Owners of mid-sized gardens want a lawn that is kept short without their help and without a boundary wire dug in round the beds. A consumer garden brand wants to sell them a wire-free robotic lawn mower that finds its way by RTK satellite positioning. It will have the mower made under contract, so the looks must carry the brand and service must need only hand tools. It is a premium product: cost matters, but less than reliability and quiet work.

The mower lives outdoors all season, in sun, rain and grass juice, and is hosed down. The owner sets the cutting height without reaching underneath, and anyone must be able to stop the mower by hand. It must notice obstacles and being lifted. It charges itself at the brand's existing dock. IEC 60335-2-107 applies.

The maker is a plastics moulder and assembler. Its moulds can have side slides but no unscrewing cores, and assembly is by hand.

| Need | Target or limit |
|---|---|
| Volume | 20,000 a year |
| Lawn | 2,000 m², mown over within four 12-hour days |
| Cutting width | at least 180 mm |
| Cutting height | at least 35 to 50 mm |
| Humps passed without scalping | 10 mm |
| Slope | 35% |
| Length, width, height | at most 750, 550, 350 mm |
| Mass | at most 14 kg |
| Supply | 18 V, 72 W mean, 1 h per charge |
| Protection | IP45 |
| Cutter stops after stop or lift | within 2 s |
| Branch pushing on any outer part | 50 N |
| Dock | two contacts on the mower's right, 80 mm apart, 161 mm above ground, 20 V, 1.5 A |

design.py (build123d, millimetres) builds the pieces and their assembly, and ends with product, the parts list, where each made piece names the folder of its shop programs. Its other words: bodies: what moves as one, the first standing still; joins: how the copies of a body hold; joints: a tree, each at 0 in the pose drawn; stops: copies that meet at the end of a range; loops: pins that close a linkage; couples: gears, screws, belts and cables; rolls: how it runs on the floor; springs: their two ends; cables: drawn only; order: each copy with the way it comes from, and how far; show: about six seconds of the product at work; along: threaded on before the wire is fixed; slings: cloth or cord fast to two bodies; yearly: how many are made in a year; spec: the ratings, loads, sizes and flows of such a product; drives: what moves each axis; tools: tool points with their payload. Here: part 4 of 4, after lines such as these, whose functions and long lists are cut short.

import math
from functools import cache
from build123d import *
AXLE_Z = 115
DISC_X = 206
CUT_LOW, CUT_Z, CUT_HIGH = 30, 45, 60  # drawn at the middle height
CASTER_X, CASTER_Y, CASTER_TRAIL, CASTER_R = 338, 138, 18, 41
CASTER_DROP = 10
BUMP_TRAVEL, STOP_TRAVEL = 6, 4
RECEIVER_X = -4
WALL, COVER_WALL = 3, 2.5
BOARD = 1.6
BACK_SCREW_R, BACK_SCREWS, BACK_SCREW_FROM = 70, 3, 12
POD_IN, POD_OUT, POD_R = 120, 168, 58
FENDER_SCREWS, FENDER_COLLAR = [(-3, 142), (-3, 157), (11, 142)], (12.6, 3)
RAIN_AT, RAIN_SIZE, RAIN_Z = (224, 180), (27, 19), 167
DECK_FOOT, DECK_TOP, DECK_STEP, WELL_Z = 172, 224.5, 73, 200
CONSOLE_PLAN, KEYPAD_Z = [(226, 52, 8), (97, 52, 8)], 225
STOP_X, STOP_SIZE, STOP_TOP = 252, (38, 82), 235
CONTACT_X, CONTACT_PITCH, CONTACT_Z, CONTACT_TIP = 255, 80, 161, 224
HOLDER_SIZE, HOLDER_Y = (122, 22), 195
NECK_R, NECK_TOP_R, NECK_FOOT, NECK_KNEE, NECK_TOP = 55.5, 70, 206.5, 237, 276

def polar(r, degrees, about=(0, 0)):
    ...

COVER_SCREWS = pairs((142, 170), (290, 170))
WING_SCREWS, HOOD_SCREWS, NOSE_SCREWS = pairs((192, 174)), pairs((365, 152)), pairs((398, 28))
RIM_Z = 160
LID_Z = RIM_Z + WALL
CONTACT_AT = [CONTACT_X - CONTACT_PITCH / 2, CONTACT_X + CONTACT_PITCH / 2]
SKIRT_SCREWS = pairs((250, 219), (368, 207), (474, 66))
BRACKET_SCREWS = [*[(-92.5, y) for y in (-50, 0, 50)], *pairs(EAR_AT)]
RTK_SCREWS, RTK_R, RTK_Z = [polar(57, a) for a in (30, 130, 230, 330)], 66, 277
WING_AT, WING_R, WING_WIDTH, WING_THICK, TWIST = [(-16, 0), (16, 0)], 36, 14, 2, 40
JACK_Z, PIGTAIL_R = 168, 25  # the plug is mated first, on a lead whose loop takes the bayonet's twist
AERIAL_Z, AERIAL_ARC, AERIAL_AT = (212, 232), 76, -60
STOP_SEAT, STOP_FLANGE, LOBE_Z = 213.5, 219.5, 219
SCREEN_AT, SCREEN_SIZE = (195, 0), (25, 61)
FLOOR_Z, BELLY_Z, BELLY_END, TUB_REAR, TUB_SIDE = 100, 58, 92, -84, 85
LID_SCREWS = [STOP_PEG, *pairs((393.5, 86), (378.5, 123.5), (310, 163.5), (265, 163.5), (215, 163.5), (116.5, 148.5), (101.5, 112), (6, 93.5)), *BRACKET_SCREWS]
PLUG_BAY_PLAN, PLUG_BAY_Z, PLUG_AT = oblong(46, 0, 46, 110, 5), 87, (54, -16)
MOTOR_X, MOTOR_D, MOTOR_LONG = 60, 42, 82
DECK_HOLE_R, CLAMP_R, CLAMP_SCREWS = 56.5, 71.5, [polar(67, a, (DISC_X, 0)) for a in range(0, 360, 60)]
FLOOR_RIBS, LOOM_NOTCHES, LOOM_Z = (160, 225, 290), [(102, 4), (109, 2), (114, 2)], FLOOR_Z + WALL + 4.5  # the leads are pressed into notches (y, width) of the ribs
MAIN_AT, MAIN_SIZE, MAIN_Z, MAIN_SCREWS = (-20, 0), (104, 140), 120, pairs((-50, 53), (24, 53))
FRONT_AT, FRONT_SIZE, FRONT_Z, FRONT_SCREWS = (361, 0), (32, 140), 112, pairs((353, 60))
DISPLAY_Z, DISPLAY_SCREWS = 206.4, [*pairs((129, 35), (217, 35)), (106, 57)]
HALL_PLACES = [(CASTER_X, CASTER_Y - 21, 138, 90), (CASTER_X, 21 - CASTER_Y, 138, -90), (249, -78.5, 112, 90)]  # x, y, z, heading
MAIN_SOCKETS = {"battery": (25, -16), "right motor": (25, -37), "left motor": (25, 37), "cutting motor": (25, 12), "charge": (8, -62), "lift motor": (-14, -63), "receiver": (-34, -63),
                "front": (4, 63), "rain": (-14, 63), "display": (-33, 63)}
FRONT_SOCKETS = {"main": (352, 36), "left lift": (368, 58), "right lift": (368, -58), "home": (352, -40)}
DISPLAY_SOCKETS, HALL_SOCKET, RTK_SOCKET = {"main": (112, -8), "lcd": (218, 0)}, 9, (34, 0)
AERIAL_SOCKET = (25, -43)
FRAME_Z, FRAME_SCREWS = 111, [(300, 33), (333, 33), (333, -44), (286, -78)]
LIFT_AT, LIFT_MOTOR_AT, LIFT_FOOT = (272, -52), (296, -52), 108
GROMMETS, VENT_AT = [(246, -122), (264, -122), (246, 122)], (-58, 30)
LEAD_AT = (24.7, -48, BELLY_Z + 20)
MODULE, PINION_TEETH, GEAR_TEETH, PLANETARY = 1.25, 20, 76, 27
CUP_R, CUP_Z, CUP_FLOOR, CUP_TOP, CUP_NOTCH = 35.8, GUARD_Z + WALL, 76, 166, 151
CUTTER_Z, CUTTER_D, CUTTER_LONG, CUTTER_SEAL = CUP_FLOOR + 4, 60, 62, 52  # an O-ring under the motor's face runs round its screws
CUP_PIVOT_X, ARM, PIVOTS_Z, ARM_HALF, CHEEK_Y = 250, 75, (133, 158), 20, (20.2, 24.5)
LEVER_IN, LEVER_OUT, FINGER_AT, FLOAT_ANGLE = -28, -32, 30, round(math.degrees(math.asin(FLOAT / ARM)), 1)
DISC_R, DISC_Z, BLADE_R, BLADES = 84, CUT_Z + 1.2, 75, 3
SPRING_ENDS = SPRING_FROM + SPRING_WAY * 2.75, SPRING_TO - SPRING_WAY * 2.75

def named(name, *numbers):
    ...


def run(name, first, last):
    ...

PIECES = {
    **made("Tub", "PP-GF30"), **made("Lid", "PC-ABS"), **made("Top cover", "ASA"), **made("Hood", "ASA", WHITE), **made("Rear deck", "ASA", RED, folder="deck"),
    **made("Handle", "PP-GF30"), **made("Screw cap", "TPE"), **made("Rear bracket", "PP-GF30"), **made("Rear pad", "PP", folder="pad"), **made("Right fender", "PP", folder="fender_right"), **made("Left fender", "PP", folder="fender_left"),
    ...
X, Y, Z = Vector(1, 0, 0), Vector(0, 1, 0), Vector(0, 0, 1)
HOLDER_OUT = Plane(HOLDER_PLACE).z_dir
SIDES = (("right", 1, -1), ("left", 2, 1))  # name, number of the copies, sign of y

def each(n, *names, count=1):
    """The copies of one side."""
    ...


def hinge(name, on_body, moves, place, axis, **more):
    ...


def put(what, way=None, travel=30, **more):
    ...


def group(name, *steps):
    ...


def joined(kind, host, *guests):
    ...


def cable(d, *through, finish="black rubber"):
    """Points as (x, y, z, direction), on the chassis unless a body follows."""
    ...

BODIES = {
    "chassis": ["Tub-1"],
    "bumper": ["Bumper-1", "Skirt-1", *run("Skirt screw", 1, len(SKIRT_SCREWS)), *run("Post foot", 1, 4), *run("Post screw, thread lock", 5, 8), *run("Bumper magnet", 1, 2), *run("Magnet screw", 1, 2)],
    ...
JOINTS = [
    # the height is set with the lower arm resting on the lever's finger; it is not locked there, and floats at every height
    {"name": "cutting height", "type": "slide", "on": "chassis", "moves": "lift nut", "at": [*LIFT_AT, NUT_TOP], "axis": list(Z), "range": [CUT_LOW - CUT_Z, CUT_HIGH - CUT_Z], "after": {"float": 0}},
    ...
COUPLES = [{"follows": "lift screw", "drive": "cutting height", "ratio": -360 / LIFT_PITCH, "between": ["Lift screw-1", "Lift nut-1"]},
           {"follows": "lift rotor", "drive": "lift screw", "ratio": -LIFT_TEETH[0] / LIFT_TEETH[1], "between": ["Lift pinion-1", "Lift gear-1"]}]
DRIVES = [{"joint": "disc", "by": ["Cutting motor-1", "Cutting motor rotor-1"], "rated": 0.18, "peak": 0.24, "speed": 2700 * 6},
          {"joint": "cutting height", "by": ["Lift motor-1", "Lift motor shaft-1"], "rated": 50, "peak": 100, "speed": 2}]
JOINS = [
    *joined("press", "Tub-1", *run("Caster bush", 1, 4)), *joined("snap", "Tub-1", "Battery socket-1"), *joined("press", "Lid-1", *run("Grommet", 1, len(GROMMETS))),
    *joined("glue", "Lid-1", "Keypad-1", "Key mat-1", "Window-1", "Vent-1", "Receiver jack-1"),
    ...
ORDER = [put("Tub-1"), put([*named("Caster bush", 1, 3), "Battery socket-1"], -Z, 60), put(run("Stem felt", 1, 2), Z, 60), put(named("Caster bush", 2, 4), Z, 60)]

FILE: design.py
for side, n, sign in SIDES:
    out, own = Y * sign, lambda *names, count=1: each(n, *names, count=count)
    BODIES |= {f"{side} wheel": [*own("Wheel centre", "Wheel back", "Tread", "Hub cap", "Wheel shaft", "Wheel gear", "Shaft clip", "Wheel nut"),
                                   *own("Drive hub", "Wheel bearing inner ring", count=2), *own("Wheel screw", count=BACK_SCREWS)],
               f"{side} pinion": own("Gearmotor shaft", "Pinion"),
               f"{side} caster": [*own("Caster fork", "Caster stem", "Stem clip", "Stem magnet", "Pivot pin", "Pin clip"), *own("Caster bearing inner ring", count=2)],
               f"{side} caster wheel": [*own("Caster wheel", "Caster cap"), *own("Caster screw", "Caster bearing outer ring", count=2)]}
    JOINTS += [hinge(f"{side} wheel", "chassis", f"{side} wheel", (0, sign * POD_OUT, AXLE_Z), Y), hinge(f"{side} pinion", "chassis", f"{side} pinion", (MOTOR_X, sign * POD_IN, AXLE_Z), Y),
               {"name": f"{side} caster", "type": "turn-slide", "on": "chassis", "moves": f"{side} caster", "at": [CASTER_X, sign * CASTER_Y, FLOOR_Z], "axis": list(Z), "range": {"slide": [-CASTER_DROP, 0]}, "lifted": True},
               hinge(f"{side} caster wheel", f"{side} caster", f"{side} caster wheel", (CASTER_X - CASTER_TRAIL, sign * CASTER_Y, CASTER_R), Y)]
    COUPLES += [{"follows": f"{side} pinion", "drive": f"{side} wheel", "ratio": -GEAR_TEETH / PINION_TEETH, "between": own("Pinion", "Wheel gear")}]
    DRIVES += [{"joint": f"{side} wheel", "by": own("Gearmotor", "Gearmotor shaft"), "rated": 3.2, "peak": 6.5, "speed": 216}]
    bearings = [named(f"{kind} bearing inner ring", k) + named(f"{kind} bearing outer ring", k) for kind in ("Wheel", "Caster") for k in (2 * n - 1, 2 * n)]
    JOINS += [*joined("press", f"Pod-{n}", *own("Wheel bearing outer ring", count=2), f"Wheel shaft seal-{n}"), *joined("glue", f"Gearmotor shaft-{n}", f"Pinion-{n}"),
              *joined("overmould", f"Drive hub-{2 * n - 1}", f"Wheel gear-{n}"), *joined("overmould", f"Drive hub-{2 * n}", f"Wheel centre-{n}"), *joined("overmould", f"Wheel centre-{n}", f"Tread-{n}"),
              *joined("press", f"Wheel centre-{n}", f"Hub cap-{n}"),
              *joined("press", f"Caster fork-{n}", *own("Caster stem", "Pivot pin")), *joined("glue", f"Caster stem-{n}", f"Stem magnet-{n}"), *joined("press", f"Caster wheel-{n}", *own("Caster bearing outer ring", count=2))]
    ORDER += [
        group(f"{side} motor", put(f"Pod cover-{n}"), put(own("Gearmotor", "Gearmotor shaft"), -out, 25), put(own("Gearmotor screw, thread lock", count=4), out, 20), put(f"Pinion-{n}", out, 20), put(f"Motor O-ring-{n}", -out, 90)),
        group(f"{side} gear", put(f"Drive hub-{2 * n - 1}"), put(f"Wheel gear-{n}", -out, 20)),
        group(f"{side} drive", put(f"Pod-{n}"), put(bearings[0], -out), put(bearings[1], out), put(f"Wheel shaft-{n}", out, 75), put(f"Wheel shaft seal-{n}", out, 55), put(f"@{side} gear", -out, 25),
              put(f"Shaft clip-{n}", X * sign, 16), put(f"Pod gasket-{n}", -out, 10), put(f"@{side} motor", -out), put(own("Sealing washer", count=3), -out, 10), put(own("Pod cover screw", count=3), -out, 20)),
        put(f"@{side} drive", out, 130), put(own("Pod screw", count=4), out, 70),
        group(f"{side} ball", put(f"Caster wheel-{n}"), put(bearings[2], -Y, 20), put(bearings[3], Y)),
        group(f"{side} caster", put(f"Caster fork-{n}"), put(f"Caster stem-{n}", Z, 20), put(f"Stem magnet-{n}", Z, 10), put(f"@{side} ball", -Y, 45), put(f"Pivot pin-{n}", Y, 60), put(f"Pin clip-{n}", -X, 14),
              put(f"Caster cap-{n}", -Y, 20), put(own("Caster screw", count=2), -Y, 35)),
        put(f"@{side} caster", -Z, 60), put(f"Stem clip-{n}", -X, 18),
    ]

ORDER += [
    put("Bellows-1", Z, 100), put("Clamp ring-1", Z, 60), put(run("Clamp screw", 1, len(CLAMP_SCREWS)), Z, 65),
    group("lift screw", put("Lift nut-1"), put("Home magnet-1", -Z, 10), put("Lift screw-1", Z, 40)),
    group("motor cup", put("Motor cup-1"), put("Cup O-ring-1", Z, 100), put(["Cutting motor-1", "Cutting motor rotor-1"], Z, 125), put("Spindle seal-1", -Z, 20),
          put(run("Cutting motor washer", 1, 4), -Z, 20), put(run("Cutting motor screw, thread lock", 1, 4), -Z, 30)),
    group("lift lever", put("Lift lever-1"), put("Lever dowel-1", -Y, 20)), group("lower arm", put("Float arm-1"), put("@lift lever", -Y, 20)),
    group("cutting unit", put("Lift frame-1"), put(["Lift motor-1", "Lift motor shaft-1"], -Z, 80), put(run("Lift motor screw, thread lock", 1, 2), Z, 15), put("@lift screw", -Z, 80), put("Lift gear-1", Z, 12), put("Lift pinion-1", Z, 12),
          put("@lower arm", -X, 90), put("Float arm-2", -X, 40), put(["Pivot pin-5", "Lever pin-1"], Y, 70), put("@motor cup", -X, 40), put(run("Pivot pin", 3, 4), Y, 60), put(run("Pin clip", 3, 6), -X, 12), put("Float spring-1", Y, 15)),
    put("@cutting unit", Z, 110), put(run("Frame screw", 1, len(FRAME_SCREWS)), Z, 90), put("Bellows clamp-1", -Z, 30),
    put("Guard-1", -Z, 70), put(run("Guard screw", 1, 4), -Z, 40), put("Disc hub-1", -Z, 25), put("Spindle screw, thread lock-1", -Z, 20), put("Hub set screw, thread lock-1", X, 20),
    put(["Main board-1", "Front board-1", *run("Hall board", 1, 3)], Z, 55), put(run("Board screw", 1, len(MAIN_SCREWS + FRONT_SCREWS + HALL_PLACES)), Z, 60),
    *[put([f"Bumper post-{k}", f"Post foot-{k}"], -Z, 40) for k in (1, 2, 3, 4)], put(run("Post screw, thread lock", 1, 4), Z, 35), put("Perimeter seal-1", Z, 50),
    group("display", put("Display board-1"), put("LCD-1", Z, 15)),
    group("lid", put("Lid-1"), put("Key mat-1", -Z, 70), put("@display", -Z, 70), put(run("Display screw", 1, len(DISPLAY_SCREWS)), -Z, 60),
          put("Window-1", Z, 10), put(["Keypad-1", "Receiver jack-1", "Vent-1", *run("Grommet", 1, len(GROMMETS))], Z, 25)),
    put("@lid", Z, 45), put(run("Lid screw", 1, len(LID_SCREWS)), Z, 25),
    group("stop button", put("Stop button-1"), put(run("Stop magnet", 1, 2), -Z, 10)), put("Stop spring-1", Z, 20), put("@stop button", Z, 25),
    group("contacts", put("Contact holder-1"), put(run("Charging contact", 1, 2), HOLDER_OUT, 40)),
    group("top cover", put("Top cover-1"), put("@contacts", HOLDER_OUT, 20), put(run("Holder screw", 1, 2), -HOLDER_OUT, 20)), put("@top cover", Z, 150),
    group("hood", put("Hood-1"), put("Rain sensor-1", Z, 25)), put("@hood", Z, 110), put(run("Cover screw", 1, len(COVER_SCREWS + WING_SCREWS + HOOD_SCREWS + NOSE_SCREWS)), -Z, 70),
    put("Handle-1", Z, 95), put(run("Handle screw", 1, 4), Z, 25), put(run("Screw cap", 1, 2), Z, 10), put("Power key-1", Z, 20),
    group("deck", put("Rear deck-1"), put("Insert-1", Z, 15)), put("@deck", Z, 70), put("Receiver socket-1", Z, 35), put(run("Socket screw", 1, 4), Z, 45),
    group("bumper", put("Bumper-1"), put(run("Bumper magnet", 1, 2), Z, 15), put(run("Magnet screw", 1, 2), Z, 20), put("Skirt-1", -Z, 65), put(run("Skirt screw", 1, len(SKIRT_SCREWS)), -Z, 60)), put("@bumper", path=[[0, 0, -6], [380, 0, 0]]), put(run("Post screw, thread lock", 5, 8), -Z, 80),
    group("rear guard", put("Rear bracket-1"), put(run("Rear pad", 1, 2), -X, 25), put(run("Pad screw", 1, 4), -X, 25)), put("@rear guard", -Z, 80), put(run("Bracket screw", 1, len(BRACKET_SCREWS)), -Z, 80),
    group("disc", put("Blade disc-1"), put(run("Insert", 2, 4), -Z, 15)), put("@disc", -Z, 25), put(run("Disc screw, thread lock", 1, 3), -Z, 25), put(run("Blade", 1, BLADES), -Z, 10), put(run("Blade screw, thread lock", 1, BLADES), -Z, 15),
    group("battery", put("Battery box-1"), put("Battery-1", Z, 50), put("Strain relief-1", Z, 35), put("Battery box lid-1", Z, 15)), put("@battery", -Z, 55), put("Battery plug-1", -Z, 40),
    put("Retaining plate-1", -Z, 10), put(run("Plate screw", 1, 2), -Z, 20), group("hatch", put("Battery hatch-1"), put("Hatch gasket-1", Z, 10)), put("@hatch", -Z, 15), put(run("Hatch screw", 1, 4), -Z, 25),
]
for side, n, sign in SIDES:
    # the centre is not slid on to the hub, nor the tread on to the centre: each is moulded over the other
    ORDER += [group(f"{side} wheel", put(f"Drive hub-{2 * n}"), put(f"Wheel centre-{n}", Y * sign, 50), put(f"Tread-{n}", Y * sign, 65), put(f"Wheel back-{n}", Y * -sign, 45), put(each(n, "Wheel screw", count=BACK_SCREWS), Y * -sign, 50)),
              put(f"@{side} wheel", Y * sign, 65), put(f"Wheel nut-{n}", Y * sign, 25), put(f"Hub cap-{n}", Y * sign, 15),
              put(f"{side.title()} fender-1", Z, 70), put(each(n, "Fender screw", count=len(FENDER_SCREWS)), Z, 90)]
ORDER += [
    group("receiver cap", put("Receiver cap-1"), put(run("Light pipe", 1, 3), Z, 20)),
    group("receiver board", put("RTK board-1"), put("Antenna-1", Z, 10)),
    group("receiver", put("Receiver neck-1"), put("Receiver grommet-1", Z, 100), put("LTE aerial-1", path=[[*polar(-5, AERIAL_AT), 0], [0, 0, 80]]), put("@receiver board", Z, 15),
          put(run("Receiver screw", 1, 4), Z, 20), put("Receiver O-ring-1", Z, 20), put("@receiver cap", Z, 25), put("Bayonet plate-1", -Z, 20), put(run("Receiver screw", 5, 6) + run("Dome screw", 1, 4), -Z, 15)),
    put("Receiver plug-1", Z, 45), put("@receiver", Z, 50, turn={"at": [RECEIVER_X, 0, WELL_Z], "axis": list(Z), "angle": TWIST}), put("Anti-theft screw-1", Z, 25),
]


def socket(sockets, name, z):
    """Where a lead goes down into its plug."""
    return *sockets[name], z + BOARD + 7, -Z


def main(name):
    return socket(MAIN_SOCKETS, name, MAIN_Z)


def loom(notch, side):
    """Through a notch of each of the two rear floor ribs, going aft."""
    return [(x, side * LOOM_NOTCHES[notch][0], LOOM_Z, -X) for x in FLOOR_RIBS[1::-1]]


def through_lid(grommet):
    return (*grommet, LID_Z + 3, -Z), (*grommet, RIM_Z - 4, -Z)


def hall_lead(k):
    x, y, z, heading = HALL_PLACES[k]
    return *polar(-HALL_SOCKET, heading, (x, y)), z + BOARD + 7, Z


# Rails: 18 V (21 V full) from the battery through a 10 A fuse and the power switch, 4 A mean and 9 A peak; 12 V 0.1 A for the gate drives;
#        5 V 3 A from the main board's step-down converter, fed by the battery or the dock; 3.3 V 0.3 A from its regulator;
#        20 V 1.5 A from the dock through the contacts, a 3 A fuse, the charge switch and the main board's charging converter, which steps it down or up, to 21 V at most; on the RTK board, 3.3 V from a regulator and the modem's 3.8 V 2 A from a step-down converter.
# Power key: turns the power switch on through the display board's lead; the controller holds it on.
# Wheel motors (1.3 A, 2.7 A peak) and cutting motor (3.6 A, which is 2.9 A in a phase; 4.8 A peak): a three-phase bridge each on the main board; one lead each carries the phases, 5 V and three Hall signals,
#        and the cutting motor's lead its thermistor, by which the controller slows the mower in heavy grass.
# Brakes: three FETs on the main board short each of these motors whenever its bridge is not enabled, with the power off too; the disc stops in 1.4 s.
# Lift motor (0.3 A) and its encoder: H-bridge on the main board, one lead; its screw locks itself, and the controller stops it.
# Stop button: two linear Hall sensors with window comparators on the display board, through its lead. Either channel, low or open, clears a latch that enables the three bridges.
# Lift: a Hall board by each caster stem, through the front board's lead. Both casters down cut the disc's bridge in hardware; the controller reads each, and keeps the wheels to back off.
# Lift home switch: third Hall board. Bumper switches and strip sensors: front board. Sounder: display board. Rain sensor: its lead to the main board.
# Receiver: 5 V and serial data through jack and plug; the modem's foil aerial through its own lead.
# The charging leads are soldered to the contacts' tails. The plugs on the leads, and the in-line plugs that let the covers come off, are left out
CABLES = [
    cable(4, (-40, -40.5, 97.5, -Y), (-24, -54, 96, (1, 0, -0.2)), *[(LEAD_AT[0] + x, *LEAD_AT[1:], X) for x in (-3, 9)], (49, -41, 68, (0.6, 0.8, -0.7)), (PLUG_AT[0], -27, 62, Y), (*PLUG_AT, PLUG_BAY_Z - 13, Z), finish="red rubber"),
    cable(4, (*PLUG_AT, PLUG_BAY_Z + 10, Z), (*PLUG_AT, 129, Z), (39.5, PLUG_AT[1], 143, -X), main("battery"), finish="red rubber"),
    *[cable(4, (MOTOR_X, sign * (POD_IN - MOTOR_LONG), AXLE_Z, Y * -sign), (MOTOR_X, sign * 25, 129, Z), (43, sign * 31, 149, (-1, sign * 0.3, 0)), main(f"{side} motor")) for side, _, sign in SIDES],
    cable(4, (DISC_X - 17, 0, CUTTER_Z + CUTTER_LONG - 4, Z, "cutting unit"), (DISC_X - CUP_R, 0, CUP_NOTCH + 4, -X, "cutting unit"), (135, 42, 150, -X), (96, 12, 146, -X), (45, 12, 148, -X), main("cutting motor")),
    cable(3, (LIFT_MOTOR_AT[0], LIFT_MOTOR_AT[1] - 4, 108.5, -Y), (299, -76, 107, -Y), (299, -88, 116, (0, -0.5, 1)), (282, -102, 122, -X), *loom(0, -1), (125, -84, 136, (-1, 0.6, 0.8)), (100, -70, 147, -X), (5, -70, 147, -X), main("lift motor")),
    cable(4, (*FRONT_SOCKETS["main"], FRONT_Z + BOARD + 7, Z), (342, 72, 146, (-0.5, 1, 0)), (290, 102, 128, (-1, 0, -0.5)), *loom(0, 1), (125, 84, 136, (-1, -0.6, 0.8)), (100, 70, 147, -X), (25, 68, 147, -X), main("front")),
    cable(2, hall_lead(0), (350, 92, 154, (1, -1, 0)), socket(FRONT_SOCKETS, "left lift", FRONT_Z)), cable(2, hall_lead(1), (350, -92, 154, (1, 1, 0)), socket(FRONT_SOCKETS, "right lift", FRONT_Z)),
    cable(2, hall_lead(2), (262, -88, 136, X), (325, -76, 138, (1, 0.6, 0)), socket(FRONT_SOCKETS, "home", FRONT_Z)),
    cable(4, (*DISPLAY_SOCKETS["main"], DISPLAY_Z - 6, -Z), (DISPLAY_SOCKETS["main"][0], -3, 172, -Z), (90, 0, 154, -X), (20, 0, 154, -X), (-15, 38, 150, (-0.5, 1, 0)), main("display")),
    cable(0.3, (SCREEN_AT[0] + 8, 0, KEYPAD_Z - COVER_WALL - 5, -Z), (DISPLAY_SOCKETS["lcd"][0] - 3, 0, DISPLAY_Z + BOARD + 1.2, X), finish="white plastic"),
    cable(3, (RECEIVER_X, 0, JACK_Z - 14, -Z), (RECEIVER_X - 16, 6, 141, (-1, 0.4, 0)), (-58, 0, 142, -Y), (-48, -48, 149, (0.6, -1, 0)), main("receiver")),
    cable(3, (RECEIVER_X + 14, 0, JACK_Z + 15.5, X), *[(*polar(PIGTAIL_R, a, (RECEIVER_X, 0)), JACK_Z + 15.5 + a / 120, (*polar(1, a + 90), 0)) for a in (45, 135, 225)], (RECEIVER_X + 6, -17, JACK_Z + 21, (0.2, 1, 0.3)),
          *[(RECEIVER_X, 0, z, Z) for z in (WELL_Z + 1, NECK_FOOT + 6)], (RECEIVER_X + RTK_SOCKET[0], RTK_SOCKET[1], RTK_Z - 6, Z)),
    cable(1.1, (*polar(NECK_R - COVER_WALL, AERIAL_AT, (RECEIVER_X, 0)), sum(AERIAL_Z) / 2, (*polar(-1, AERIAL_AT), 1)), (RECEIVER_X + AERIAL_SOCKET[0], AERIAL_SOCKET[1], RTK_Z - 1.2, Z)),
    *[cable(2, (x - 3, 12 - HOLDER_Y, CONTACT_Z, Y), (x - 3 - way * 14, -168, 170, (-way, 1, 0.3)), (grommet[0], -138, 179, Y), *through_lid(grommet), *loom(notch, -1), (125, -92 + way * 1.5, 144, (-1, 0.8, 0.8)),
            (100, -63 + way * 1.2, 152, -X), (25, -63 + way * 1.2, 152, -X), (MAIN_SOCKETS["charge"][0] + way * 2, *main("charge")[1:]), finish=colour)
      for x, grommet, notch, way, colour in zip(CONTACT_AT, GROMMETS, (2, 1), (-1, 1), ("black rubber", "red rubber"))],
    cable(2, (*RAIN_AT, RAIN_Z, -Z), (RAIN_AT[0] + 10, 177, 157, X), (252, 168, 165, (0.2, -1, 0.8)), (GROMMETS[2][0], 138, 179, -Y), *through_lid(GROMMETS[2]), *loom(1, 1), (125, 92, 144, (-1, -0.8, 0.8)), (100, 63, 152, -X), (0, 62, 153, -X), main("rain")),
]

product = {
    "name": "Wire-free RTK robotic lawn mower", "yearly": 20000,
    "pieces": PIECES, "bodies": BODIES, "joins": JOINS, "joints": JOINTS, "couples": COUPLES, "drives": DRIVES,
    "loops": [{"between": ["upper arm", "cutting unit"], "at": [CUP_PIVOT_X, 0, PIVOTS_Z[1]], "axis": list(Y)},
              {"type": "slot", "between": ["lift nut", "lift lever"], "at": [CUP_PIVOT_X, LIFT_AT[1], PIVOTS_Z[0]], "axis": list(Y), "along": list(X)}],
    "stops": [*[{"joint": "float", "at": end, "between": ["Float arm-1", "Lift lever-1"]} for end in (0, FLOAT_ANGLE)],
              {"joint": "stop", "at": -STOP_TRAVEL, "between": ["Stop button-1", "Lid-1"]}, {"joint": "stop", "at": 0, "between": ["Stop button-1", "Top cover-1"]},
              *[{"joint": "bump", "at": end, "between": ["Bumper-1", "Tub-1"]} for end in (-BUMP_TRAVEL, BUMP_TRAVEL)]],
    "springs": [{"copy": "Stop spring-1", "from": ["chassis", [STOP_X, 0, STOP_SEAT]], "to": ["stop button", [STOP_X, 0, STOP_TOP - COVER_WALL]]},
                {"copy": "Float spring-1", "from": ["cutting unit", list(SPRING_ENDS[0])], "to": ["chassis", list(SPRING_ENDS[1])]}],
    "slings": [["Bellows-1", "chassis", "cutting unit"]],
    "rolls": {"along": list(X), "wheels": [[f"{side} {wheel}", f"{tyre}-{n}"] for side, n, _ in SIDES for wheel, tyre in (("wheel", "Tread"), ("caster wheel", "Caster wheel"))]},
    "tools": [{"on": "Blade disc-1", "at": [DISC_X, 0, CUT_Z], "payload_kg": 0}],
    "cables": CABLES, "order": ORDER,
    "show": [{"move": {"cutting height": CUT_HIGH - CUT_Z, "float": 0}, "seconds": 1}, {"move": {"cutting height": CUT_LOW - CUT_Z, "float": 0, "disc": 720}, "seconds": 1.5},
             {"move": {"roll": 500, "disc": 3600}, "seconds": 2.4, "steady": True},
             {"move": {"bump": -BUMP_TRAVEL, "disc": 3960}, "seconds": 0.3}, {"move": {"bump": 0, "roll": 300, "disc": 4680}, "seconds": 1}, {"move": {"stop": -STOP_TRAVEL}, "seconds": 0.4}],
    "spec": {"size": [647, 470, 290], "grams": 12000, "volts": 18, "watts": 72, "ip": 45, "run_hours": 1},
}
